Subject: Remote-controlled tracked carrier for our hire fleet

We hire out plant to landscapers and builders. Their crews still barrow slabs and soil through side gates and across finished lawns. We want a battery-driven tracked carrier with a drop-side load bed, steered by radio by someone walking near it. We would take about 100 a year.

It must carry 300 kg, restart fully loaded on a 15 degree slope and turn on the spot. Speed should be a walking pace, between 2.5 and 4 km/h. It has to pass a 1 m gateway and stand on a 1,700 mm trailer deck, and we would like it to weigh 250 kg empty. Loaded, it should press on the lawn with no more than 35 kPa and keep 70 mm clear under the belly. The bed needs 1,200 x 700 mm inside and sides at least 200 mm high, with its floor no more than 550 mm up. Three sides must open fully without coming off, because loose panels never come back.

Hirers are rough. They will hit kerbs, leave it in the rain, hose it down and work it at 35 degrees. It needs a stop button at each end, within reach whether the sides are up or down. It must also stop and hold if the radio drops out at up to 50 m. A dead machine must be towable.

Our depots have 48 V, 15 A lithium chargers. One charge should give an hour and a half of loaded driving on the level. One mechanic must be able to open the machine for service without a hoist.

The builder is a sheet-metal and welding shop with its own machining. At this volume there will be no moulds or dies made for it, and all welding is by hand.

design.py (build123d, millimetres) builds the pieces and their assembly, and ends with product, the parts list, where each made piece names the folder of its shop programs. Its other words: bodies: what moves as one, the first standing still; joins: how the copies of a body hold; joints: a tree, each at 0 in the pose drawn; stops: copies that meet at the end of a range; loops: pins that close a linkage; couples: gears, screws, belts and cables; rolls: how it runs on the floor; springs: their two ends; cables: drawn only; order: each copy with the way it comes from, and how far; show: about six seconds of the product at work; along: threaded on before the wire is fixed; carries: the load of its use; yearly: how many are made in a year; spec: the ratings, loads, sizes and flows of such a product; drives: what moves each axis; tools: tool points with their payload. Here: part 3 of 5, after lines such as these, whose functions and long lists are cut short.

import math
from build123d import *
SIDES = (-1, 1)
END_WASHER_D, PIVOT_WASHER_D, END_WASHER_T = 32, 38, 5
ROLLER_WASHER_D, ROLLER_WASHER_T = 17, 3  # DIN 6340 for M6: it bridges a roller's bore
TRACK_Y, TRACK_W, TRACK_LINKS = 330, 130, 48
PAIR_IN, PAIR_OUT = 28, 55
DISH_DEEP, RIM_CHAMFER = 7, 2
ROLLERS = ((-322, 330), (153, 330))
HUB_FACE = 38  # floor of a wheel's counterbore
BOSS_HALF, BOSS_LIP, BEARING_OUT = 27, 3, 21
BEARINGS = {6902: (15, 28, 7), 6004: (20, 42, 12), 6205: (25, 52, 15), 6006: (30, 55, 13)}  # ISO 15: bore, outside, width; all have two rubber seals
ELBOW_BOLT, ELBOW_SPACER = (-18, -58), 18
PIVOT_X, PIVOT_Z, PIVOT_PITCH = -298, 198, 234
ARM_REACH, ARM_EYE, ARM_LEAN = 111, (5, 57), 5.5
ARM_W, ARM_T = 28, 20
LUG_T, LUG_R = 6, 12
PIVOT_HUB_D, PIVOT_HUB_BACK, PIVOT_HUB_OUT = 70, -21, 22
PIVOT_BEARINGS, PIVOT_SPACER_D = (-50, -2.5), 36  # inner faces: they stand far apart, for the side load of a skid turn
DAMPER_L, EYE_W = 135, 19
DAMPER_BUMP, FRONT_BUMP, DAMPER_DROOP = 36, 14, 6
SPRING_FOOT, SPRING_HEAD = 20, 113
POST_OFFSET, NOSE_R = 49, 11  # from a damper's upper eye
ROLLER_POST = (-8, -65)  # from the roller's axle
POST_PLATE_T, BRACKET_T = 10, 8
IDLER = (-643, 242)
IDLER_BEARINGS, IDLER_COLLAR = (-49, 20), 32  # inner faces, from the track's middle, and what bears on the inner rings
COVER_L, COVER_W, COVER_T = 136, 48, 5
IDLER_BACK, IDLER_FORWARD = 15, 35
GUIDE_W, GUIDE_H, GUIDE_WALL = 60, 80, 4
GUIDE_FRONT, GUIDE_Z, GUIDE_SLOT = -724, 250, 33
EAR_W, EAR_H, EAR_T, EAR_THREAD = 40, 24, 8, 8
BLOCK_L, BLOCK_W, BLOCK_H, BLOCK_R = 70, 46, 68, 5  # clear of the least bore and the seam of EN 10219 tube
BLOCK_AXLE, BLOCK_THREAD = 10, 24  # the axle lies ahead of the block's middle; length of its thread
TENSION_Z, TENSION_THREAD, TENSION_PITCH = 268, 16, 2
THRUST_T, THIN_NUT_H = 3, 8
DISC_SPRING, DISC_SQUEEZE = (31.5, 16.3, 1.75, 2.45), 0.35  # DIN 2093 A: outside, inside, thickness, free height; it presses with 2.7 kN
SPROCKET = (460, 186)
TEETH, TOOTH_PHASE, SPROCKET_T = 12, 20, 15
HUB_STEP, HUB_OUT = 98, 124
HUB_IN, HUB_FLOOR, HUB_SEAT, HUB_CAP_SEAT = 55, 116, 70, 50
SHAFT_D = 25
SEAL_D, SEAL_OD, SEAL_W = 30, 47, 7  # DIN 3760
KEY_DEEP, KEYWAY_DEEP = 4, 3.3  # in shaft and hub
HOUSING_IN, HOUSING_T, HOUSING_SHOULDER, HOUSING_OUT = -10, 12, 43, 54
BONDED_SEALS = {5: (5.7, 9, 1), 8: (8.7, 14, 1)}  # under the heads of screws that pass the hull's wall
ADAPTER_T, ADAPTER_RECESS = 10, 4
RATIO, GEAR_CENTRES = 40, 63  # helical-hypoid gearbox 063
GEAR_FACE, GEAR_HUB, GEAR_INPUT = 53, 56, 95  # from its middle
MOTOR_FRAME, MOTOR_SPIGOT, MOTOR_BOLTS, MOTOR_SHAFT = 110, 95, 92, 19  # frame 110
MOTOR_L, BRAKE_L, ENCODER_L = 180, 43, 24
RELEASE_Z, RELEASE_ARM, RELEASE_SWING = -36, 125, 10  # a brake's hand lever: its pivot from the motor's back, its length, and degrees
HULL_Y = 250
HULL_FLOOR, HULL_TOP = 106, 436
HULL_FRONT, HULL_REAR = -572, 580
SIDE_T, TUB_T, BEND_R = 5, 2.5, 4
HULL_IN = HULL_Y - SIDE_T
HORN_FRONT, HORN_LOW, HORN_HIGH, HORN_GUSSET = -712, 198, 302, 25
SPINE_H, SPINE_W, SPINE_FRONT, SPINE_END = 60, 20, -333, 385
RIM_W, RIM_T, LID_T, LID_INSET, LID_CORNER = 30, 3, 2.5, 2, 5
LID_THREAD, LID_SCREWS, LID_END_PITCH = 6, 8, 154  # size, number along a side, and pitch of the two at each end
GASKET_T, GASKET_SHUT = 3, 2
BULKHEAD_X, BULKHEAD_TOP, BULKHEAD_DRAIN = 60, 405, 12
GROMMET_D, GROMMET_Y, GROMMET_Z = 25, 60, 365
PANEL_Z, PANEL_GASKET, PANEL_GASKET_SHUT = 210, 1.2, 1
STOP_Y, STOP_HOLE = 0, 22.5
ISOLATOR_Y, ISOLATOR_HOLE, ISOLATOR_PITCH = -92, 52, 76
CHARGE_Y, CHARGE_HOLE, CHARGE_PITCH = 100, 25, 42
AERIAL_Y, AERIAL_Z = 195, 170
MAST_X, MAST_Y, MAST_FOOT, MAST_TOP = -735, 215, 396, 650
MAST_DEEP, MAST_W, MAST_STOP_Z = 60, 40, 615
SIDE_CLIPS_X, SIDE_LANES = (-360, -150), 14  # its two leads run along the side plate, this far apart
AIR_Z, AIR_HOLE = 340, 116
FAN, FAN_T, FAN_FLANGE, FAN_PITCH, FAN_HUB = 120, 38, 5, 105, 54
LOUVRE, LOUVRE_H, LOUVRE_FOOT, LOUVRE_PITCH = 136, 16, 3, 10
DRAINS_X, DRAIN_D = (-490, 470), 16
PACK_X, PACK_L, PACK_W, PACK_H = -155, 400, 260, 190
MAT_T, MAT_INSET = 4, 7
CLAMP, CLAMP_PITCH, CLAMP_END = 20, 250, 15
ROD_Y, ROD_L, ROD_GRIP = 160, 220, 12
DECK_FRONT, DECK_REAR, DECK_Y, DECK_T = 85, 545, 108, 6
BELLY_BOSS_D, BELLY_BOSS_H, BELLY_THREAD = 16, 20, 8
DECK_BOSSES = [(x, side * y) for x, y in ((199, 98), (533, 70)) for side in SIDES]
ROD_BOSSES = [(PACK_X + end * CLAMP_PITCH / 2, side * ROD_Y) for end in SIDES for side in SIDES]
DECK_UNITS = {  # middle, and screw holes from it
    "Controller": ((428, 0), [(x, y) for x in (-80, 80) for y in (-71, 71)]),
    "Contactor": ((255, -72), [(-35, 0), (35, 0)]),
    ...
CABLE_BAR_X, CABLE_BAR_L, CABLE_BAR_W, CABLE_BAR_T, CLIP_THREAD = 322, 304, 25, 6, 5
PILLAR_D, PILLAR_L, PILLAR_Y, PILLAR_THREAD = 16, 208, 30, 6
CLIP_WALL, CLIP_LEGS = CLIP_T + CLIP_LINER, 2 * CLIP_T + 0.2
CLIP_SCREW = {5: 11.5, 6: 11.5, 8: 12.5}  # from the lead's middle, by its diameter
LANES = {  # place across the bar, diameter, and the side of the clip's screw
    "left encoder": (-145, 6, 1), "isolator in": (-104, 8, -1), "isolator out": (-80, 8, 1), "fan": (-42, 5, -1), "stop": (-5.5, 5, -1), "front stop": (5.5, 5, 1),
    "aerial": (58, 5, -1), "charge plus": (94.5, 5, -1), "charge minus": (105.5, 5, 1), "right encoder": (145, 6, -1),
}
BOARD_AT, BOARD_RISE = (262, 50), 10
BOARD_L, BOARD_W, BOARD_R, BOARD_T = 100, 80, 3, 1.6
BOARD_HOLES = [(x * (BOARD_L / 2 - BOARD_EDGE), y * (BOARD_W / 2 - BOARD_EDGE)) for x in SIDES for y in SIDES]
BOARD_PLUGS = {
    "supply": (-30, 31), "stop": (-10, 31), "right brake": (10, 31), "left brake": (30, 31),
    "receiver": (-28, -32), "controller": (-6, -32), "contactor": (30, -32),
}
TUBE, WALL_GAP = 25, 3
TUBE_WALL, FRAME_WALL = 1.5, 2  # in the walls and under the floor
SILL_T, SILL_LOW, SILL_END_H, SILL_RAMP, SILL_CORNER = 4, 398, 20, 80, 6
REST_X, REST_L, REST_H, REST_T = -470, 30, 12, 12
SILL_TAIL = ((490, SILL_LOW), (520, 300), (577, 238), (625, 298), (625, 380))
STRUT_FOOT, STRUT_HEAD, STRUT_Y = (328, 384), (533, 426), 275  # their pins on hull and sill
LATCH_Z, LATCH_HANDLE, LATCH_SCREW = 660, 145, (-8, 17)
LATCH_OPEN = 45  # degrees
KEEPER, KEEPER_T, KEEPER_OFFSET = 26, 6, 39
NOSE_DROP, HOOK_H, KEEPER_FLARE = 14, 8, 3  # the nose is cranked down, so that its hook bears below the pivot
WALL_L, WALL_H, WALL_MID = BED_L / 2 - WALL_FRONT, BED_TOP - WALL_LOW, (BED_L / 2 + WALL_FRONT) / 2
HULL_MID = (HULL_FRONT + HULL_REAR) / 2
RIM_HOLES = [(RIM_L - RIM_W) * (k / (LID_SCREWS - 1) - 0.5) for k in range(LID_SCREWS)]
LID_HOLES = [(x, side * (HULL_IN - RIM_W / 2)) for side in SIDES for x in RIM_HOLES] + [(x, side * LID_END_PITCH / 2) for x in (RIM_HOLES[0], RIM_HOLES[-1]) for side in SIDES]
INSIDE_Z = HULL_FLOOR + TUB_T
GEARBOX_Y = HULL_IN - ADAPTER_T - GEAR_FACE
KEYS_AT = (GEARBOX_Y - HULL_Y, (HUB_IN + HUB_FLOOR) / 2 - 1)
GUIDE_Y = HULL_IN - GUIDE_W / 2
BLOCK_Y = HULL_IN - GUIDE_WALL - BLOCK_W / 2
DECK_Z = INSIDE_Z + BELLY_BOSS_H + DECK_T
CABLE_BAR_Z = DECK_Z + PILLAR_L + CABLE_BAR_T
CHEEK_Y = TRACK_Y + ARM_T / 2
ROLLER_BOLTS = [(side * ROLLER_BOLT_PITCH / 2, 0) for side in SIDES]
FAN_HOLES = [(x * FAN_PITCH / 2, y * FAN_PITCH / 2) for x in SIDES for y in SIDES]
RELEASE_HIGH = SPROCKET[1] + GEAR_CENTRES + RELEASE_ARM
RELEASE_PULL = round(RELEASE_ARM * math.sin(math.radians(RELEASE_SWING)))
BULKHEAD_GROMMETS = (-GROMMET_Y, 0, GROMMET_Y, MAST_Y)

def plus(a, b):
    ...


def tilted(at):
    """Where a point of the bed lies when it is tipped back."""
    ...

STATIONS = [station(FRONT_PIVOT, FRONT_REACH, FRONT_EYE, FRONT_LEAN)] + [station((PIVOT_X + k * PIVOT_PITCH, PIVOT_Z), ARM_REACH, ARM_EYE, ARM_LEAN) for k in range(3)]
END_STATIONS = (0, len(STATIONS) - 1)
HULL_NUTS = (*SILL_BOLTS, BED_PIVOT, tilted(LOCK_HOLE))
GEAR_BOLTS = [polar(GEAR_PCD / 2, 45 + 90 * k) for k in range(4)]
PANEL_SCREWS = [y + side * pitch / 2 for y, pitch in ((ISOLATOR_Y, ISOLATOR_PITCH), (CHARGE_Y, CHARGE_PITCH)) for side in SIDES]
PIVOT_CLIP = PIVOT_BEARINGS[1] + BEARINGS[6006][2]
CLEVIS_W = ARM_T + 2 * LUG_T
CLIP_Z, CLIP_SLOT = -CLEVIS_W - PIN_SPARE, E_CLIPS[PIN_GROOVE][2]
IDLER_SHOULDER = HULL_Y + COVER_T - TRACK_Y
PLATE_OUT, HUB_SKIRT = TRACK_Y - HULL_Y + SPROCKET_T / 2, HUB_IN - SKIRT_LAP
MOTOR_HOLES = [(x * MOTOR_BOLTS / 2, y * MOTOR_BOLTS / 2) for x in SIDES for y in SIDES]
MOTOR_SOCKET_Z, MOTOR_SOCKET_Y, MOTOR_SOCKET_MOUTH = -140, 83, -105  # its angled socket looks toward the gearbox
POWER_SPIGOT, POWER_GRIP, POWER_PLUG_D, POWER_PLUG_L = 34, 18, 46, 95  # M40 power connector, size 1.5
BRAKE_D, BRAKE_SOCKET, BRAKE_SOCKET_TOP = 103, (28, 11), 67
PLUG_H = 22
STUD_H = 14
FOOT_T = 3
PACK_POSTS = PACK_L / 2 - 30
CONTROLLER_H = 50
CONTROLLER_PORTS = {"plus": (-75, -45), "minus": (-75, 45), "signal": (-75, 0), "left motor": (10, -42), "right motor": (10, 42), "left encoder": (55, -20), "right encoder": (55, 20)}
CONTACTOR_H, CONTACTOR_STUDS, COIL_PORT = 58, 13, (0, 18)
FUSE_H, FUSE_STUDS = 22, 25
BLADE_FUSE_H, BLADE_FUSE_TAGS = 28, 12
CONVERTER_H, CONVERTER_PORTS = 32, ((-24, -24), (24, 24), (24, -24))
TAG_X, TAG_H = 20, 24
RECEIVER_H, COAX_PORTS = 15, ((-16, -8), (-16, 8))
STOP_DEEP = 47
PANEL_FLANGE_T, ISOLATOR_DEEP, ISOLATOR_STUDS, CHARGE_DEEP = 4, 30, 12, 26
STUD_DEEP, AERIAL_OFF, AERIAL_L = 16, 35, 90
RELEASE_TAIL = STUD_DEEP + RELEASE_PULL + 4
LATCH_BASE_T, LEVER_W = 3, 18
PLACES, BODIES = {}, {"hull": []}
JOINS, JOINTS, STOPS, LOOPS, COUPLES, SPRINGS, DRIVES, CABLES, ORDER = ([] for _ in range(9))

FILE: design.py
X, Y, Z = Vector(1, 0, 0), Vector(0, 1, 0), Vector(0, 0, 1)
FLIP = Rot(180, 0, 0)
HAND = {-1: "left", 1: "right"}


def put(piece, place, body="hull"):
    """Adds a copy of the piece to a body, and gives its name."""
    PLACES.setdefault(piece, []).append(place)
    name = f"{piece}-{len(PLACES[piece])}"
    BODIES.setdefault(body, []).append(name)
    return name


def join(how, name, *others):
    JOINS.extend([name, other, how] for other in others)


def step(names, way=None, travel=60):
    """A step of the order: these copies come in from that way."""
    return {"put": names if isinstance(names, list) else [names], **({"from": way, "travel": travel} if way is not None else {})}


def hinge(name, on, at, axis, **more):
    """A body and its hinge go by one name."""
    JOINTS.append({"name": name, "type": "hinge", "on": on, "moves": name, "at": at, "axis": axis, **more})


def slide(name, on, at, axis, travel, **more):
    JOINTS.append({"name": name, "type": "slide", "on": on, "moves": name, "at": at, "axis": axis, "range": travel, **more})


def screwed(name, on, at, axis, turns):
    """An M10 bolt that is undone for some move; gives how far it turns until it is out, in degrees."""
    JOINTS.append({"name": name, "type": "screw", "on": on, "moves": name, "at": at, "axis": axis, "pitch": 1.5, "range": [0, 360 * turns], "comes_out": True})
    return 360 * turns


def up(z):
    return Pos(0, 0, z)


def facing(origin, outward):
    """On an upright face: y up, z outward."""
    return Plane(origin, x_dir=Z.cross(outward), z_dir=outward).location


def axial(side, at, y=TRACK_Y):
    """For a round piece: z outward along its axle."""
    return Plane((at[0], side * y, at[1]), x_dir=X, z_dir=side * Y).location


def upright(side, y, thick=0, at=(0, 0)):
    """For a piece drawn in side view, whose inner face lies at y."""
    return facing((at[0], -y if side < 0 else y + thick, at[1]), -Y)


def end_bolt(place, size=10, body="hull", longer=0, washer=None, bolt_body=None):
    """Washer and bolt on a shaft's end; gives their steps."""
    usual, thick, length = {6: ("Large washer M6", ROLLER_WASHER_T, 14), 10: ("End washer", END_WASHER_T, 20 + longer)}[size]
    way = Plane(place).z_dir
    return [step(put(washer or usual, place, body), way, 25), step(put(f"Bolt M{size}x{length}", place * up(thick), bolt_body or body), way, 40)]


def bearing(size, place, inner_body, outer_body):
    return put(f"Bearing {size} inner ring", place, inner_body), put(f"Bearing {size} outer ring", place, outer_body)


def cartridge(centre, size, axle_piece, housing, fixed, turning):
    """A live axle with two bearings, pressed into its boss from outside and shut in by a circlip."""
    out, wide = Plane(centre).z_dir, BEARINGS[size][2]
    axle = put(axle_piece, centre, turning)
    rings = [bearing(size, centre * up(z), turning, fixed) for z in (-BEARING_OUT, BEARING_OUT - wide)]
    for inner, outer in rings:
        join("press", axle, inner)
        join("press", housing, outer)
    clip = put(f"Circlip {BEARINGS[size][1]}", centre * up(BEARING_OUT), fixed)
    join("snap", clip, housing)
    return [{"group": f"{turning} axle", "steps": [step(axle), step(list(rings[0]), -out, 35), step(list(rings[1]), out, 35)]}, step(f"@{turning} axle", out, 70), step(clip, out, 25)]


def wheel_on(place, piece, screw, body, cap_piece=None):
    """A wheel, its end bolt and, outside, its cap; gives the wheel and the steps."""
    way, wheel = Plane(place).z_dir, put(piece, place, body)
    steps = [step(wheel, way, 30), *end_bolt(place * up(HUB_FACE), screw, body)]
    if cap_piece:
        cover = put(cap_piece, place * up(PAIR_OUT - DISH_DEEP), body)
        join("press", cover, wheel)
        steps.append(step(cover, way, 20))
    return wheel, steps


def rim_with_bosses(piece, at, points):
    """A length of the lid's rim, with its bosses welded in from above; gives it and its group."""
    rim, bosses = put(piece, Pos(*at, HULL_TOP - RIM_T)), [put("Lid boss", Pos(HULL_MID + x, y, HULL_TOP)) for x, y in points]
    join("weld", rim, *bosses)
    return rim, {"group": rim.lower(), "steps": [step(rim), step(bosses, Z, 30)]}


def tilt_stop():
    """Place and angle of the rest that the sill's tail meets when the bed is tipped back."""
    root, tip = (Vector(tilted(at)) for at in SILL_TAIL[1:3])
    along = (tip - root).normalized()
    middle = root + (tip - root) * 0.65 + along.cross(Z) * (REST_H / 2)
    return (middle.X, middle.Y), math.degrees(math.atan2(along.Y, along.X))


SIDE_CLIPS = [facing((x, HULL_IN - TUBE, GROMMET_Z + way * SIDE_LANES / 2), -Y) * Rot(0, 0, way * 90) for x in SIDE_CLIPS_X for way in SIDES]


def lay_hull():
    """The hull is MIG welded with unbroken seams, then powder coated."""
    tub = put("Hull tub", Pos())
    bulkhead = put("Bulkhead", facing((BULKHEAD_X, 0, 0), X))
    floor_z = INSIDE_Z
    inside = [put("Battery tray", Pos(PACK_X, 0, floor_z))] + [put("Belly boss", Pos(*at, floor_z)) for at in DECK_BOSSES + ROD_BOSSES]
    join("weld", tub, bulkhead, *inside)
    nose = put("Nose plate", Pos((HORN_FRONT + HULL_FRONT) / 2, 0, GUIDE_Z - GUIDE_H / 2 - SIDE_T))
    ends, groups = zip(*[rim_with_bosses("Short rim", (HULL_MID + x, 0), [(x, side * LID_END_PITCH / 2) for side in SIDES]) for x in (RIM_HOLES[0], RIM_HOLES[-1])])
    join("weld", tub, nose, *ends)
    steps = [step(tub), step(inside, Z, 40), step(bulkhead, Z, 340), step(nose, -X), *groups, *[step(f"@{rim.lower()}", Z, 30) for rim in ends]]
    mast_at = upright(1, MAST_Y, at=(MAST_X, MAST_FOOT))
    mast_arm, mast = put("Mast arm", mast_at), put("Mast", mast_at * Rot(0, 0, 90))
    join("weld", mast_arm, mast, tub)
    front_pivot, *_, front_head = STATIONS[0]
    ties = [put("Cross tube", Pos(x, 0, z) * Rot(0, 0, 90)) for x, z in (front_pivot, plus(front_head, (POST_OFFSET, 0)))]
    for side in SIDES:
        out = side * Y
        plate, spine = put("Side plate", upright(side, HULL_IN, SIDE_T)), put("Spine", upright(side, HULL_Y + SPINE_W / 2, at=(0, PIVOT_Z)))
        rim_y = side * (HULL_IN - RIM_W / 2)
        rim, rim_group = rim_with_bosses("Long rim", (HULL_MID, rim_y), [(x, rim_y) for x in RIM_HOLES])
        guide = put("Idler guide", upright(side, GUIDE_Y, at=(0, GUIDE_Z)))
        ears = [put("Guide ear", facing((GUIDE_FRONT + EAR_T, side * GUIDE_Y, GUIDE_Z), -X) * Rot(0, 0, turn) * Pos(0, (GUIDE_H + EAR_H) / 2)) for turn in (0, 180)]
        inner = [put("Blind weld nut M10", axial(side, at, HULL_IN) * FLIP * Rot(0, 0, 30)) for at in HULL_NUTS] + [put("Clip boss", at * Pos(CLIP_SCREW[5], 0)) for at in SIDE_CLIPS if side > 0]
        rests = [put("Sill rest", upright(side, HULL_Y, REST_T, at) * Rot(0, 0, turn)) for at, turn in (((REST_X, SILL_LOW - REST_H / 2), 0), tilt_stop())]
        stubs, pin = [put("Pivot stub", axial(side, pivot)) for pivot, *_ in STATIONS], put("Hull pin", axial(side, STRUT_FOOT, HULL_Y))
        join("weld", plate, tub, bulkhead, nose, spine, rim, guide, pin, *inner, *stubs, *rests, *ties)
        join("weld", spine, *stubs[1:])
        join("weld", rim, *ends)
        join("weld", guide, tub, nose, *ears)
        steps += [step(guide, Z, 20), step(ears, -X, 20), {"group": f"{HAND[side]} side", "steps": [step(plate), step(inner, -out, 20)]}, step(f"@{HAND[side]} side", out),
                  *[step(ties, -out, 20)] * (side < 0), rim_group, step(f"@{rim.lower()}", Z, 30), step(spine, out, 20), step([*stubs, *rests, pin], out, 40)]
        for k, (*_, head) in enumerate(STATIONS):
            turn = Rot(0, 0, 0 if k else 180)  # the front damper leans the other way from its post
            root = axial(side, (head[0] - POST_OFFSET * (1 if k else -1), head[1]), HULL_Y)
            post, base = put("End post" if k in END_STATIONS else "Middle post", root * Rot(0, -90, 0)), plate
            if k in END_STATIONS:
                base = put("Post doubler", root)
                join("weld", base, plate)
                steps.append(step(base, out, 20))
            lug, cheek = (put(piece, upright(side, y, LUG_T, head) * turn) for piece, y in (("Post lug", CHEEK_Y - ARM_T - LUG_T), ("Post cheek", CHEEK_Y)))
            join("weld", post, base, lug, cheek)
            steps += [step(post, out, 20), step([lug, cheek], out, 50)]
        for at in ROLLERS:
            post = put("Roller post", axial(side, plus(at, ROLLER_POST), HULL_Y) * Rot(0, -90, 0))
            end = put("Post plate", axial(side, plus(at, ROLLER_POST), CHEEK_Y + LUG_T - POST_PLATE_T))
            join("weld", post, plate, end)
            steps += [step(post, out, 20), step(end, out, 20)]
    ORDER.extend([*steps, {"group": "mast", "steps": [step(mast_arm), step(mast, Z, 40)]}, step("@mast", -X, 30)])
    for side in SIDES:
        for x, way in ((SPINE_FRONT, -X), (SPINE_END, X)):
            plug = put("Spine plug", facing((x, side * (HULL_Y + SPINE_W / 2), PIVOT_Z), way))
            join("press", plug, f"Spine-{SIDES.index(side) + 1}")
            ORDER.append(step(plug, way, 16))
    drains = [put("Drain valve", Pos(x, 0, HULL_FLOOR)) for x in DRAINS_X]
    join("snap", tub, *drains)
    ORDER.append(step(drains, -Z, 20))


def arm_swing(pivot, foot, head, length):
    """How far the arm has turned, wheel upward, when its damper is that long."""
    a, b = math.dist(pivot, foot), math.dist(pivot, head)
    opening = lambda c: math.degrees(math.acos((a * a + b * b - c * c) / (2 * a * b)))
    return round(opening(DAMPER_L) - opening(length), 2)


def lay_station(side, k):
    """A MIG welded swing arm with its pair of wheels and its coil-over damper; gives the wheels' body and the outer wheel."""
    pivot, axle, foot, head = STATIONS[k]
    arm, wheels, damper, piston = (f"{HAND[side]} {part} {k + 1}" for part in ("arm", "wheel", "damper", "piston"))
    out, at_pivot, at_axle = side * Y, axial(side, pivot), axial(side, axle)
    hub, housing = put("Pivot hub", at_pivot, arm), put("Wheel boss", at_axle, arm)
    cheek_ys = (CHEEK_Y - ARM_T - LUG_T, CHEEK_Y)
    if k:
        bar = put("Arm bar", upright(side, CHEEK_Y - ARM_T, ARM_T, pivot) * Rot(0, 0, math.degrees(math.atan2(axle[1] - pivot[1], ARM_REACH))), arm)
        lugs = [put("Arm lug", upright(side, y, LUG_T, axle), arm) for y in cheek_ys]
        join("weld", bar, hub, housing, *lugs)
        join("weld", housing, *lugs)
        steps = [step(bar), step([hub, housing], out), step(lugs[0], -out, 30), step(lugs[1], out, 30)]
    else:
        cheeks = [put("Front cheek", upright(side, y, LUG_T, pivot), arm) for y in cheek_ys]
        join("weld", hub, *cheeks)
        join("weld", housing, *cheeks)
        elbow = axial(side, plus(pivot, ELBOW_BOLT))
        steps = [step([hub, housing]), step(cheeks[0], -out, 30), step(cheeks[1], out, 30), step(put("Elbow spacer", elbow * up(-ARM_T / 2), arm), -X),
                 step(put("Bolt M8x45", elbow * up(CLEVIS_W / 2), arm), out), step(put("Lock nut M8", elbow * FLIP * up(CLEVIS_W / 2), arm), -out, 20)]
    rings = [bearing(6006, at_pivot * up(z), "hull", arm) for z in PIVOT_BEARINGS]
    spacer, clip = put("Pivot spacer", at_pivot * up(PIVOT_BEARINGS[0] + BEARINGS[6006][2])), put("Circlip 55", at_pivot * up(PIVOT_CLIP), arm)
    join("press", hub, rings[0][1], rings[1][1])
    join("snap", clip, hub)
    _, inner_steps = wheel_on(at_axle * FLIP, "Road wheel", 10, wheels)
    steps += [step(list(rings[0]), out, 80), step(spacer, out, 65), step(list(rings[1]), out, 30), step(clip, out, 20), *cartridge(at_axle, 6004, "Wheel axle", housing, arm, wheels), *inner_steps]
    cover = put("Pivot cap", at_pivot * up(PIVOT_HUB_OUT), arm)
    join("press", cover, hub)
    ORDER.extend([{"group": arm, "steps": steps}, step(f"@{arm}", out, 130), *end_bolt(at_pivot * up(PIVOT_CLIP), washer="Pivot washer"), step(cover, out, 20)])

    low, high = (Vector(x, side * TRACK_Y, z) for x, z in (foot, head))
    along = (high - low).normalized()
    strut = Plane(low, x_dir=Y.cross(along), z_dir=along).location
    kind, bump = ("Damper", DAMPER_BUMP) if k else ("Front damper", FRONT_BUMP)
    body, plunger = put(f"{kind} body", strut, damper), put(f"{kind} rod", strut, piston)
    spring = put(("Front spring", "Middle spring", "Middle spring", "End spring")[k], strut * up(SPRING_FOOT))
    collar = put("Spring collar", strut * up(SPRING_HEAD), damper)
    way_in = {"path": [30 * X, 70 * out]} if k else {"turn": {"at": high, "axis": Y, "angle": -28}, "path": [-24 * X, 70 * out]}
    ORDER.extend([{"group": damper, "steps": [step([body, plunger]), step(spring, along, 135), step(collar, along, 40)]}, {"put": [f"@{damper}"], **way_in}])
    for eye, carrier in ((head, "hull"), (foot, arm)):
        place = axial(side, eye, CHEEK_Y + LUG_T)
        pin, clip = put("Damper pin", place, carrier), put("E-clip", place * up(CLIP_Z - 1.02) * Rot(0, 0, 0 if k or carrier == arm else 180), carrier)
        join("snap", clip, pin)
        ORDER.extend([step(pin, out, 45), step(clip, -X if k or carrier == arm else X, 14)])
    outer, outer_steps = wheel_on(at_axle, "Road wheel", 10, wheels, "Wheel cap")
    ORDER.extend(outer_steps)

    swing = [arm_swing(pivot, foot, head, DAMPER_L + change) for change in (DAMPER_DROOP, -bump)]
    hinge(arm, "hull", at_pivot.position, -Y, range=swing)
    hinge(wheels, arm, at_axle.position, -Y)
    hinge(damper, "hull", high, -Y)
    slide(piston, damper, low, along, [-DAMPER_DROOP, bump])
    LOOPS.append({"between": [piston, arm], "at": low, "axis": Y})
    STOPS.extend({"joint": arm, "at": end, "between": [plunger, body]} for end in swing)
    SPRINGS.append({"copy": spring, "from": [piston, low + along * SPRING_FOOT], "to": [damper, low + along * SPRING_HEAD]})
    return wheels, outer


def lay_roller(side, k):
    name, out, centre = f"{HAND[side]} roller {k + 1}", side * Y, axial(side, ROLLERS[k])
    housing, bracket = put("Roller boss", centre), put("Roller bracket", upright(side, CHEEK_Y + LUG_T, BRACKET_T, ROLLERS[k]))
    join("weld", housing, bracket)
    (_, inner_steps), (outer, outer_steps) = wheel_on(centre * FLIP, "Carrier roller", 6, name), wheel_on(centre, "Carrier roller", 6, name, "Roller cap")
    steps = [step(bracket), step(housing, out), *cartridge(centre, 6902, "Roller axle", housing, "hull", name), *inner_steps, *outer_steps]
    bolts = [put("Bolt M8x16", axial(side, plus(ROLLERS[k], ROLLER_POST), CHEEK_Y + LUG_T + BRACKET_T) * Pos(*at)) for at in ROLLER_BOLTS]
    ORDER.extend([{"group": name, "steps": steps}, step(f"@{name}", out, 130), step(bolts, out, 40)])
    hinge(name, "hull", centre.position, -Y)
    return name, outer

def lay_idler(side):
    """The screw draws the block forward until the front damper stands at its drawn length, which is 1500 N in the track; the axle's inner bolt then clamps it.
    Laden, 1000 N are left, and the reversing track of a spot turn slackens by 2 mm. A disc spring under two jammed nuts keeps the screw from rattling."""
    name, slider, screw, clamp = (f"{HAND[side]} {part}" for part in ("idler", "idler slide", "tension screw", "idler clamp"))
    out, centre, wide = side * Y, axial(side, IDLER), BEARINGS[6205][2]
    mouth = facing((GUIDE_FRONT, side * GUIDE_Y, GUIDE_Z), -X)
    block = put("Idler block", facing((IDLER[0] + BLOCK_AXLE, side * BLOCK_Y, GUIDE_Z), -X), slider)
    plate, on_screw = put("Guide cap", mouth if side < 0 else mouth * up(EAR_T) * Rot(0, 180, 0)), facing((GUIDE_FRONT, side * BLOCK_Y, TENSION_Z), -X)
    shield, back = put("Slot cover", centre * up(IDLER_SHOULDER - COVER_T), slider), axial(side, IDLER, BLOCK_Y - BLOCK_W / 2) * FLIP
    washer, bolt = put("Thrust washer", on_screw * up(EAR_T), screw), put("Tension screw", on_screw * up(EAR_T + THRUST_T), screw)
    brake = put("Disc spring", on_screw * FLIP, screw)
    nuts = [put("Thin nut M16", on_screw * FLIP * up(DISC_SPRING[3] - DISC_SQUEEZE + k * THIN_NUT_H), screw) for k in range(2)]
    cap_bolts = [put("Bolt M8x16", mouth * Pos(0, end * (GUIDE_H + EAR_H) / 2, EAR_T)) for end in SIDES]
    axle, spool = put("Idler axle", centre, slider), put("Idler", centre, name)
    rings = [bearing(6205, centre * up(z), slider, name) for z in IDLER_BEARINGS]
    spacer, clip = put("Idler spacer", centre * up(IDLER_BEARINGS[0] + wide), slider), put("Circlip 52", centre * up(IDLER_BEARINGS[1] + wide), name)
    cover = put("Idler cap", centre * up(PAIR_OUT - DISH_DEEP), name)
    join("press", spool, rings[0][1], rings[1][1], cover)
    join("snap", clip, spool)
    ORDER.extend([step(block, -X, 140), step(shield, out, 20), step(axle, out, 90), *end_bolt(back, body=slider, longer=5, bolt_body=clamp),
                  {"group": screw, "steps": [step(plate), step(washer, -X, 20), step(bolt, -X, 140), *[step(ring, X, 130) for ring in (brake, *nuts)]]}, step(f"@{screw}", -X, 140), step(cap_bolts, -X, 40),
                  {"group": name, "steps": [step(spool), step(list(rings[0]), out, 120), step(spacer, out, 100), step(list(rings[1]), out, 50), step(clip, out, 30)]},
                  step(f"@{name}", out, 120), *end_bolt(centre * up(IDLER_BEARINGS[1] + wide), body=slider), step(cover, out, 25)])
    slide(slider, "hull", centre.position, -X, [-IDLER_BACK, IDLER_FORWARD])
    hinge(screw, "hull", on_screw.position, X, range=[360 * travel / TENSION_PITCH for travel in (-IDLER_BACK, IDLER_FORWARD)], holds_by=[brake, plate],
          after={clamp: 360})
    screwed(clamp, slider, back.position, -out, 14)
    hinge(name, slider, centre.position, -Y)
    COUPLES.append({"follows": slider, "drive": screw, "ratio": TENSION_PITCH / 360, "between": [block, bolt]})
    STOPS.extend({"joint": slider, "at": end, "between": [axle, f"Idler guide-{SIDES.index(side) + 1}"]} for end in (-IDLER_BACK, IDLER_FORWARD))
    return name, spool


def motor_frame(side):
    return facing((SPROCKET[0] - GEAR_INPUT, side * GEARBOX_Y, SPROCKET[1] + GEAR_CENTRES), X)


def lay_drive(side):
    """Motor, brake and gearbox inside the hull; bearing, seal and sprocket outside it."""
    name, rotor, out = f"{HAND[side]} sprocket", f"{HAND[side]} rotor", side * Y
    wall, gear, motor = axial(side, SPROCKET, HULL_Y), upright(side, GEARBOX_Y, at=SPROCKET), motor_frame(side)
    clocked = Rot(0, 0, -side * TOOTH_PHASE)
    case, wheel, pinion = put("Gearbox case", gear), put("Gearbox wheel", gear * Rot(0, 0, TOOTH_PHASE), name), put("Gearbox pinion", motor, rotor)
    frame, shaft = put("Motor case", motor), put("Motor rotor", motor, rotor)
    motor_parts = [frame, shaft, put("Motor stator", motor), put("Brake body", motor * up(-MOTOR_L)), put("Brake disc", motor * up(-MOTOR_L), rotor), put("Motor encoder", motor * up(-MOTOR_L - BRAKE_L)),
                   put("Brake lever", motor * up(-MOTOR_L), f"{HAND[side]} brake lever")]
    motor_key = put("Motor key", motor * Pos(MOTOR_SHAFT / 2 - 3.5, 0, 23) * Rot(0, 90, 0), rotor)
    join("press", motor_key, shaft)
    ORDER.extend([{"group": f"{rotor} motor", "steps": [step(motor_parts), step(motor_key, Y, 10)]},
                  {"group": f"{rotor} gearmotor", "steps": [step([case, wheel, pinion]), step(f"@{rotor} motor", -X), step([put("Cap screw M8x25", motor * Pos(*at, -12) * FLIP) for at in MOTOR_HOLES], -X, 40),
                                                            step(put("Gearbox adapter", wall * up(-SIDE_T - ADAPTER_T)), out, 15)]},
                  {"put": [f"@{rotor} gearmotor"], "path": [-10 * out, 85 * Z, -22 * out, 260 * Z]}])

    spindle, housing, seat = put("Drive shaft", wall * clocked, name), put("Bearing housing", wall), HOUSING_SHOULDER - BEARINGS[6205][2]
    inner, outer = bearing(6205, wall * up(seat), name, "hull")
    clip, seal = put("Circlip 52", wall * up(seat) * FLIP), put("Shaft seal", wall * up(HOUSING_OUT - SEAL_W))  # its main lip faces the mud, and grease is packed behind it
    keys = [put("Shaft key", wall * clocked * Pos(SHAFT_D / 2 - KEY_DEEP, 0, z) * Rot(0, 90, 0), name) for z in KEYS_AT]
    join("press", spindle, inner, *keys)
    join("press", housing, outer, seal)
    join("snap", clip, housing)
    shaft_clip = put("Shaft circlip", wall * clocked * up(seat) * FLIP, name)
    join("snap", shaft_clip, spindle)
    crown = Plane(wall * clocked).x_dir
    ORDER.extend([{"group": f"{name} shaft", "steps": [step(spindle), step([inner, outer], -out, 180), step(shaft_clip, -out, 170), step(housing, out, 140), step(clip, -out, 170), step(seal, out, 80),
                                                       step(keys, crown, 10), step(put("Housing gasket", wall), -out, 140)]},
                  step(f"@{name} shaft", out, 150), step([put("Bonded seal M8", wall * Pos(*at, HOUSING_T)) for at in GEAR_BOLTS], out, 20),
                  step([put("Flange bolt M8x40", wall * Pos(*at, HOUSING_T + BONDED_SEALS[8][2])) for at in GEAR_BOLTS], out, 50)])

    hub, plate = put("Sprocket hub", wall * clocked, name), put("Sprocket plate", wall * clocked * up(PLATE_OUT - SPROCKET_T), name)
    ring, cover = put("Sprocket ring", wall * up(PLATE_OUT), name), put("Sprocket cap", wall * up(HUB_OUT), name)
    join("weld", plate, hub, ring)
    join("press", cover, hub)
    ORDER.extend([{"group": name, "steps": [step(plate), step([hub, ring], out, 40)]}, step(f"@{name}", out, 80), *end_bolt(wall * up(HUB_FLOOR), body=name), step(cover, out, 20)])
    hinge(name, "hull", axial(side, SPROCKET).position, -Y)
    hinge(rotor, "hull", motor.position, X)
    COUPLES.append({"follows": rotor, "drive": name, "ratio": RATIO, "between": [pinion, wheel], "unit": True})
    # 4.14 N m x 40 at 90% efficiency, 85% from rest; 3000 rpm gives 75 rpm at the sprocket and 3.2 km/h. The controller's limit of 57 A gives the peak from rest.
    # Laden, a start on 15 degrees takes 125 N m, one on 20 degrees 150, and a turn on the spot 165; the track slips at 230, under the brake too.
    DRIVES.append({"joint": name, "by": [frame, shaft], "rated": 145, "peak": 250, "speed": 450, "brake": True})
    return name, plate


def lay_running_gear(side):
    runners = [lay_station(side, k) for k in range(len(STATIONS))] + [lay_roller(side, k) for k in range(len(ROLLERS))] + [lay_idler(side)]
    drive, sprocket = lay_drive(side)
    track = put("Track", upright(side, TRACK_Y))
    ORDER.append({"put": [track], "in_place": "wound"})  # it is endless, and is levered over the wheels with the idler drawn back
    for body, wheel in runners:
        COUPLES.append({"follows": body, "drive": drive, "between": [wheel, sprocket], "belt": track})


def lead(d, finish, *corners):
    """A cable inside the hull from corner to corner, each rounded to 3.3 diameters."""
    points = [Vector(c) for c in corners]
    ways = [(b - a).normalized() for a, b in zip(points, points[1:])]
    through = [["hull", points[0], ways[0]]]
    for corner, come, go in zip(points[1:], ways, ways[1:]):
        back = 3.3 * d * math.tan(math.radians(come.get_angle(go) / 2))
        through += [["hull", corner - come * back, come], ["hull", corner + go * back, go]]
    CABLES.append({"d": d, "finish": finish, "through": through + [["hull", points[-1], ways[-1]]]})


def arch(d, finish, start, end, level, *via):
    """A lead that rises from one terminal, runs at a level and drops onto another."""
    lead(d, finish, start, (start.X, start.Y, level), *[(*at, level) for at in via], (end.X, end.Y, level), end)


def rear_wall(y, z=PANEL_Z):
    """On the gasket of a fitting in the rear wall."""
    return facing((HULL_REAR + PANEL_GASKET_SHUT, y, z), X)


def mast_front(z):
    return facing((MAST_X - MAST_DEEP / 2 - PANEL_GASKET_SHUT, MAST_Y, z), -X)


def in_wall(place, wall, pieces, gasket, nut, way_out):
    """A fitting that goes through a wall over its gasket, with its nut behind. pieces: name and body of each; gives their copies."""
    outward, names = Plane(place).z_dir, [put(piece, place, body) for piece, body in pieces]
    ORDER.extend([step(put(gasket, place * up(-PANEL_GASKET_SHUT)), outward, 20), step(names, outward, 50), {"put": [put(nut, place * up(-PANEL_GASKET_SHUT - wall) * FLIP)], "path": way_out}])
    return names


def lay_fittings():
    """Fan, louvres and controls in the hull's walls and on the mast."""
    past_rim, up_mast = [-45 * X, 260 * Z], [15 * X, 60 * Z]
    vent = facing((HULL_REAR - TUB_T, 0, AIR_Z), -X)
    ORDER.append({"put": [put("Fan frame", vent), put("Fan rotor", vent, "fan")], "path": past_rim})
    hinge("fan", "hull", vent.position, X)
    for x, out, behind in ((HULL_FRONT, -X, TUB_T), (HULL_REAR, X, TUB_T + FAN_FLANGE)):
        place = facing((x, 0, AIR_Z), out)
        ORDER.extend([step(put("Louvre", place), out, 20), step([put("Cap screw M4x16", place * Pos(*at, LOUVRE_FOOT)) for at in FAN_HOLES], out, 35)])
        ORDER.extend({"put": [put("Lock nut M4", place * Pos(*at, -behind) * FLIP)], "path": [-12 * out, Plane(place).x_dir * math.copysign(20, at[0]), -35 * out, 180 * Z]} for at in FAN_HOLES)

    stops = (("stop button", rear_wall(STOP_Y), TUB_T, past_rim), ("front stop button", mast_front(MAST_STOP_Z), TUBE_WALL, up_mast))
    in_wall(mast_front(MAST_FOOT), TUBE_WALL, [("Aerial", "hull")], "Stud gasket", "Stud nut", [250 * X, -45 * Y, 60 * Z])
    for name, place, wall, way_out in stops:
        body, head = in_wall(place, wall, [("Stop button body", "hull"), ("Stop button head", name)], "Stop button gasket", "Stop button nut", way_out)
        ORDER.append({"put": [put("Stop button contacts", place)], "path": way_out if wall == TUB_T else way_out[1:]})
        slide(name, "hull", place.position, -Plane(place).z_dir, [0, 5], holds_by=[head, body])
    plug = put("Mast plug", Pos(MAST_X, MAST_Y, MAST_TOP))
    join("press", plug, "Mast-1")
    ORDER.append(step(plug, Z, 16))
    in_wall(rear_wall(AERIAL_Y, AERIAL_Z), TUB_T, [("Aerial", "hull")], "Stud gasket", "Stud nut", [-20 * X, 160 * Z, -25 * X, 130 * Z])

    switch, knob = put("Isolator body", rear_wall(ISOLATOR_Y)), put("Isolator knob", rear_wall(ISOLATOR_Y), "isolator")
    gaskets = [put(piece, rear_wall(y) * up(-PANEL_GASKET_SHUT)) for piece, y in (("Isolator gasket", ISOLATOR_Y), ("Charge socket gasket", CHARGE_Y))]
    fixings = [rear_wall(y) for y in PANEL_SCREWS]
    ORDER.extend([step(gaskets, X, 20), step([switch, knob], X), step(put("Charge socket", rear_wall(CHARGE_Y)), X), step([put("Bonded seal M5", at * up(PANEL_FLANGE_T)) for at in fixings], X, 20),
                  step([put("Button screw M5x16", at * up(PANEL_FLANGE_T + BONDED_SEALS[5][2])) for at in fixings], X, 25),
                  {"put": [put("Lock nut M5", at * up(-PANEL_GASKET_SHUT - TUB_T) * FLIP) for at in fixings], "path": [-15 * X, 50 * Z, -25 * X, 200 * Z]}])
    hinge("isolator", "hull", rear_wall(ISOLATOR_Y).position, X, range=[0, 90], holds_by=[knob, switch])

    # With both handles out the brakes are off, and the carrier can be pushed or towed: the gearboxes run backward freely.
    # It can't be driven so: each lever's switch breaks the feed of the contactor's coil.
    for side in SIDES:
        name, lever, place = f"{HAND[side]} brake release", f"{HAND[side]} brake lever", rear_wall(side * GEARBOX_Y, RELEASE_HIGH)
        guide, handle = in_wall(place, TUB_T, [("Release sleeve", "hull"), ("Release handle", name)], "Stud gasket", "Stud nut", [-45 * X, 90 * Z])
        pivot = (motor_frame(side) * up(RELEASE_Z - MOTOR_L)).position
        slide(name, "hull", place.position, X, [0, RELEASE_PULL], holds_by=[handle, guide])
        hinge(lever, "hull", pivot, Y, range=[0, RELEASE_SWING])
        COUPLES.append({"follows": lever, "drive": name, "ratio": RELEASE_SWING / RELEASE_PULL, "cable": True})
        CABLES.append({"d": 2, "finish": "steel", "through": [[lever, pivot + RELEASE_ARM * Z, X], [name, place.position - RELEASE_TAIL * X, X]]})


def lay_electrics():
    pack_z = INSIDE_Z + TUB_T + MAT_T
    on_deck = lambda unit, at, z: Vector(*plus(DECK_UNITS[unit][0], at), DECK_Z + z)
    steps = [step(put("Equipment deck", up(DECK_Z - DECK_T)))]
    for unit, (_, screws) in DECK_UNITS.items():
        steps += [step(put(unit, Pos(on_deck(unit, (0, 0), 0))), Z, 20), step([put("Cap screw M4x10", Pos(on_deck(unit, at, FOOT_T))) for at in screws], Z, 70)]
    feet = [Pos(*plus(BOARD_AT, at), DECK_Z) for at in BOARD_HOLES]
    steps += [step([put("Standoff", at) for at in feet], Z, 20), step(put("Stop board", Pos(*BOARD_AT, DECK_Z + BOARD_RISE)), Z, 20), step([put("Board screw", at * up(BOARD_RISE + BOARD_T)) for at in feet], Z, 20)]
    pillars = [Pos(CABLE_BAR_X, side * PILLAR_Y, DECK_Z) for side in SIDES]
    steps += [step([put("Bar pillar", at) for at in pillars], Z, 20), step([put("Button screw M6x16", at * FLIP * up(DECK_T)) for at in pillars], -Z, 25)]
    ORDER.extend([{"group": "deck", "steps": steps}, step("@deck", Z, 330), step([put("Button screw M8x16", Pos(*at, DECK_Z)) for at in DECK_BOSSES], Z, 30)])
    clips = [(d, Pos(CABLE_BAR_X, y, CABLE_BAR_Z) * Rot(0, 0, way * 90)) for y, d, way in LANES.values()]
    ORDER.extend([step(put("Cable bar", Pos(CABLE_BAR_X, 0, CABLE_BAR_Z - CABLE_BAR_T)), Z, 20), step([put("Button screw M6x16", at * up(PILLAR_L + CABLE_BAR_T)) for at in pillars], Z, 25),
                  *[step([put(f"Clip {part} {d}", at) for part in ("band", "liner")], Z, 20) for d, at in clips], step([put("Button screw M5x8", at * Pos(CLIP_SCREW[d], 0, CLIP_LEGS)) for d, at in clips], Z, 20)])

    lay_fittings()
    grommets = [put("Grommet", facing((BULKHEAD_X, y, GROMMET_Z), X)) for y in BULKHEAD_GROMMETS] + [put("Grommet", facing((HULL_FRONT, MAST_Y, MAST_FOOT), X))]
    join("snap", "Bulkhead-1", *grommets[:-1])
    join("snap", "Hull tub-1", grommets[-1])
    ORDER.extend([step([put(f"Clip {part} 5", at) for at in SIDE_CLIPS for part in ("band", "liner")], -Y, 20), step([put("Button screw M5x8", at * Pos(CLIP_SCREW[5], 0, CLIP_LEGS)) for at in SIDE_CLIPS], -Y, 20)])
    mat = put("Battery mat", Pos(PACK_X, 0, pack_z - MAT_T))
    join("glue", mat, "Battery tray-1")
    rods = [Pos(*at) for at in ROD_BOSSES]
    clamp_z = pack_z + PACK_H + CLAMP
    ORDER.extend([step(grommets, X, 15), step(mat, Z, 340), step(put("Battery", Pos(PACK_X, 0, pack_z)), Z, 340),
                  step([put("Clamp rod", at * up(INSIDE_Z + BELLY_BOSS_H - ROD_GRIP + ROD_L)) for at in rods], Z, 30),
                  step([put("Clamp bar", Pos(PACK_X + end * CLAMP_PITCH / 2, 0, clamp_z - CLAMP / 2) * Rot(0, 0, 90)) for end in SIDES], Z, 40),
                  step([put("Lock nut M8", at * up(clamp_z)) for at in rods], Z, 30)])

    def plugged(unit, mouth, piece="Signal plug", way=Z):
        """Pushes a plug into the unit's socket, and gives the place where its cable leaves."""
        plug = put(piece, Plane(mouth, z_dir=way).location)
        join("press", plug, unit)  # its ring locks it
        under_rim = mouth.Y > HULL_IN - RIM_W - PLUG_H
        ORDER.append({"put": [plug], "path": [22 * way, -30 * Y, 120 * Z]} if under_rim else step(plug, way, 22))
        return mouth + way * (POWER_PLUG_L if piece == "Motor plug" else PLUG_H)

    behind = lambda y, deep, z=PANEL_Z: rear_wall(y, z).position - deep * X
    port = lambda name, piece="Signal plug": plugged("Controller-1", on_deck("Controller", CONTROLLER_PORTS[name], CONTROLLER_H + 9), piece)
    board = lambda name: Vector(*plus(BOARD_AT, BOARD_PLUGS[name]), DECK_Z + BOARD_RISE + BOARD_T)  # the leads end in plugs on the board's headers, one kind for each duty, which aren't drawn
    lane = lambda name, x: (x, LANES[name][0], CABLE_BAR_Z + LANES[name][1] / 2 + CLIP_WALL)
    down_to = lambda name, end, x: (lane(name, x), (x, LANES[name][0], end.Z), end)
    pack = lambda k, z: Vector(PACK_X + PACK_POSTS, k * GROMMET_Y, pack_z + PACK_H + z)
    fuse_in, fuse_out = (on_deck("Fuse", (end * FUSE_STUDS, 0), FUSE_H + STUD_H) for end in SIDES)
    line_in, line_out = (on_deck("Contactor", (end * CONTACTOR_STUDS, -4), CONTACTOR_H + STUD_H) for end in SIDES)
    b_plus, b_minus = (on_deck("Controller", CONTROLLER_PORTS[pole], CONTROLLER_H + STUD_H) for pole in ("plus", "minus"))
    switch_in, switch_out = (behind(ISOLATOR_Y + end * ISOLATOR_STUDS, ISOLATOR_DEEP + STUD_H) for end in SIDES)
    red, black, grey = "red rubber", "black rubber", "grey rubber"
    arch(8, red, pack(-1, STUD_H), fuse_in, GROMMET_Z, (BULKHEAD_X + 14, -GROMMET_Y))
    lead(8, red, fuse_out, (fuse_out.X, fuse_out.Y, lane("isolator in", 0)[2]), lane("isolator in", 270), *down_to("isolator in", switch_in, 505))
    lead(8, red, line_in, (line_in.X, line_in.Y, lane("isolator out", 0)[2]), lane("isolator out", 300), *down_to("isolator out", switch_out, 505))
    arch(8, red, line_out, b_plus, 250)
    arch(8, black, pack(1, STUD_H), b_minus, GROMMET_Z, (BULKHEAD_X + 80, GROMMET_Y))
    guarded, guard_in = (on_deck("Control fuse", (end * BLADE_FUSE_TAGS, 0), BLADE_FUSE_H) for end in SIDES)
    arch(3, red, line_in + Vector(-6.5, 0, -4.5), guard_in, 228)
    for source, end in ((guarded + 2 * Y, -1), (line_out + Vector(0, 6.5, -4.5), 1)):
        arch(3, red, source, on_deck("Precharge resistor", (end * TAG_X, 0), TAG_H), 228 if end > 0 else 195)
    feed, tap, fan_tap = (plugged("Converter-1", on_deck("Converter", at, CONVERTER_H + 9)) for at in CONVERTER_PORTS)
    arch(3, red, guarded - 2 * Y, feed - 2 * Y, 245)
    arch(3, black, b_minus + Vector(-6.5, 0, -4.5), feed + 2 * Y, 262)
    arch(5, grey, tap, board("supply"), 222)
    arch(5, grey, board("contactor"), plugged("Contactor-1", on_deck("Contactor", COIL_PORT, CONTACTOR_H + 9)), 275)
    arch(4, grey, board("receiver"), plugged("Receiver-1", on_deck("Receiver", (12, 0), RECEIVER_H + 9)), 205)
    arch(5, grey, board("controller"), port("signal"), 240)
    fan = Vector(HULL_REAR - TUB_T - FAN_T / 2, 0.2 - FAN / 2, AIR_Z)
    lead(5, grey, fan_tap, (fan_tap.X, fan_tap.Y, 295), (262, LANES["fan"][0], 295), lane("fan", 292), lane("fan", 470), (505, -85, AIR_Z), (fan.X, -85, AIR_Z), fan)
    stop, rear_stop = board("stop"), lambda name: down_to(name, behind(LANES[name][0], STOP_DEEP), 510)
    lead(5, grey, stop, (stop.X, stop.Y, 332), (270, LANES["stop"][0], 332), lane("stop", 297), *rear_stop("stop"))

    def to_mast(way):
        """From the bulkhead, through two clips and the front wall, into the mast's arm."""
        y, z = HULL_IN - TUBE - 2.5 - CLIP_WALL, way * 2.6
        return [(BULKHEAD_X - 30, MAST_Y, GROMMET_Z + z), *[(x + more, y, GROMMET_Z + way * SIDE_LANES / 2) for x, more in zip(SIDE_CLIPS_X[::-1], (40, -40))], (HULL_FRONT + 40, MAST_Y, MAST_FOOT + z)]

    front_stop = mast_front(MAST_STOP_Z - 19).position + 33 * X
    lead(5, grey, *rear_stop("front stop")[::-1], lane("front stop", 290), (245, LANES["front stop"][0], 380), (105, 110, 380), (105, MAST_Y, GROMMET_Z + 2.6), *to_mast(1), (front_stop.X, MAST_Y, MAST_FOOT + 2.6), front_stop)
    front_coax, rear_coax = (on_deck("Receiver", at, RECEIVER_H + 9) for at in COAX_PORTS)
    lead(5, black, front_coax, (front_coax.X, front_coax.Y, 310), (86, front_coax.Y, 310), (86, MAST_Y, 310), (86, MAST_Y, GROMMET_Z - 2.6), *to_mast(-1), (MAST_X + 30, MAST_Y, MAST_FOOT - 2.6),
         mast_front(MAST_FOOT).position + STUD_DEEP * X)
    lead(5, black, rear_coax, (rear_coax.X, rear_coax.Y, 316), (270, LANES["aerial"][0], 316), lane("aerial", 297), lane("aerial", 522), (546, AERIAL_Y, 350), (546, AERIAL_Y, AERIAL_Z), behind(AERIAL_Y, STUD_DEEP, AERIAL_Z))
    charge_plus, charge_minus = (mouth + side * 2.6 * Y for mouth in [plugged("Battery-1", pack(0, 9))] for side in SIDES)
    charge_in, charge_out = (on_deck("Charge fuse", (end * BLADE_FUSE_TAGS, 0), BLADE_FUSE_H) for end in SIDES)
    inlet = lambda name: down_to(name, behind(LANES[name][0], CHARGE_DEEP), 505)
    arch(5, red, charge_plus, charge_in, GROMMET_Z, (BULKHEAD_X + 25, charge_plus.Y))
    lead(5, red, charge_out, (charge_out.X, charge_out.Y, 330), (225, LANES["charge plus"][0], 330), lane("charge plus", 290), *inlet("charge plus"))
    lead(5, black, charge_minus, (charge_minus.X, charge_minus.Y, GROMMET_Z), (BULKHEAD_X + 14, charge_minus.Y, GROMMET_Z), (125, 45, 345), (200, LANES["charge minus"][0], 345), lane("charge minus", 290), *inlet("charge minus"))
    for k, side in enumerate(SIDES):
        on_motor = lambda back, high, across=0: motor_frame(side).position + Vector(-back, across, high)
        start, end = port(f"{HAND[side]} motor", "Motor plug"), plugged(f"Motor case-{k + 1}", on_motor(-MOTOR_SOCKET_MOUTH, MOTOR_SOCKET_Y), "Motor plug", X)
        lead(12, "orange rubber", start, (start.X, start.Y, end.Z), (start.X, end.Y, end.Z), end)
        name = f"{HAND[side]} encoder"
        start, end = port(name), plugged(f"Motor encoder-{k + 1}", on_motor(MOTOR_L + BRAKE_L + 13, 48))
        lead(6, grey, start, (start.X, start.Y, 305), (start.X, LANES[name][0], 305), (410, LANES[name][0], 305), lane(name, 365), lane(name, 150), (end.X, end.Y, lane(name, 0)[2]), end)
        arch(5, grey, board(f"{HAND[side]} brake"), plugged(f"Brake body-{k + 1}", on_motor(MOTOR_L + BRAKE_SOCKET[1], BRAKE_SOCKET_TOP, BRAKE_SOCKET[0])), 395)
    lid_z = HULL_TOP + GASKET_SHUT
    ORDER.extend([step(put("Lid gasket", Pos(HULL_MID, 0, HULL_TOP)), Z, 20), step(put("Lid", Pos(HULL_MID, 0, lid_z)), Z, 20),
                  step([put("Button screw M6x12", Pos(HULL_MID + x, y, lid_z + LID_T)) for x, y in LID_HOLES], Z, 20)])


def tube_bosses(member, places, body):
    """Welds a boss through the tube at each place; gives their step."""
    bosses = [put("Tube boss", place, body) for place in places]
    join("weld", member, *bosses)
    return step(bosses, Plane(places[0]).z_dir, 30)


def latch_screws(place, hand):
    return [place * Pos(hand * LATCH_SCREW[0], side * LATCH_SCREW[1]) for side in SIDES]


def framed_wall(name, middle, length, rail_piece, skin_piece, post_pieces, skin_place):
    """A mitred tube frame about middle, and its skin; gives rails, posts, skin and the steps."""
    normal = Plane(middle).z_dir
    rails = [put(rail_piece, middle * Rot(0, 0, turn) * Pos(0, (WALL_H - TUBE) / 2), name) for turn in (0, 180)]
    posts = [put(piece, middle * Pos(end * (length - TUBE) / 2, 0) * Rot(0, 0, 90) * Rot(90 + end * 90, 0, 0), name) for end, piece in zip(SIDES, post_pieces)]
    sheet = put(skin_piece, skin_place, name)
    for post in posts:
        join("weld", post, *rails, sheet)
    join("weld", sheet, *rails)
    return rails, posts, sheet, [step(rails), step(posts, normal, 30)]


def hang(name, places, member, bottom_rail):
    """Welds a wall's hinges to the bed's frame, and gives their steps."""
    steps = []
    for place in places:
        fixed, moving = put("Hinge knuckle", place, "bed"), put("Hinge pin", place, name)
        join("weld", fixed, member)
        join("weld", moving, bottom_rail)
        steps.append(step([fixed, moving], Plane(place).z_dir, 20))
    return steps


def keeper_at(origin, outward, body="bed"):
    return put("Latch keeper", Plane(origin, x_dir=outward, z_dir=outward.cross(Z)).location * Pos(0, -NOSE_DROP, -KEEPER_T / 2), body)


def latch(name, wall, place, hand):
    """A lever latch screwed to a wall's post; gives its plate, its lever and the steps."""
    outward, kind = Plane(place).z_dir, HAND[hand].capitalize()
    base, lever = put(f"{kind} latch base", place, wall), put(f"{kind} latch lever", place, name)
    hinge(name, wall, place.position, hand * outward, range=[0, LATCH_OPEN], holds_by=[lever, base])
    STOPS.append({"joint": name, "at": LATCH_OPEN, "between": [lever, base]})
    return base, lever, [{"put": [base, lever], "path": [-26 * Z, 40 * outward]}, step([put("Button screw M5x12", at * up(LATCH_BASE_T), wall) for at in latch_screws(place, hand)], outward, 25)]
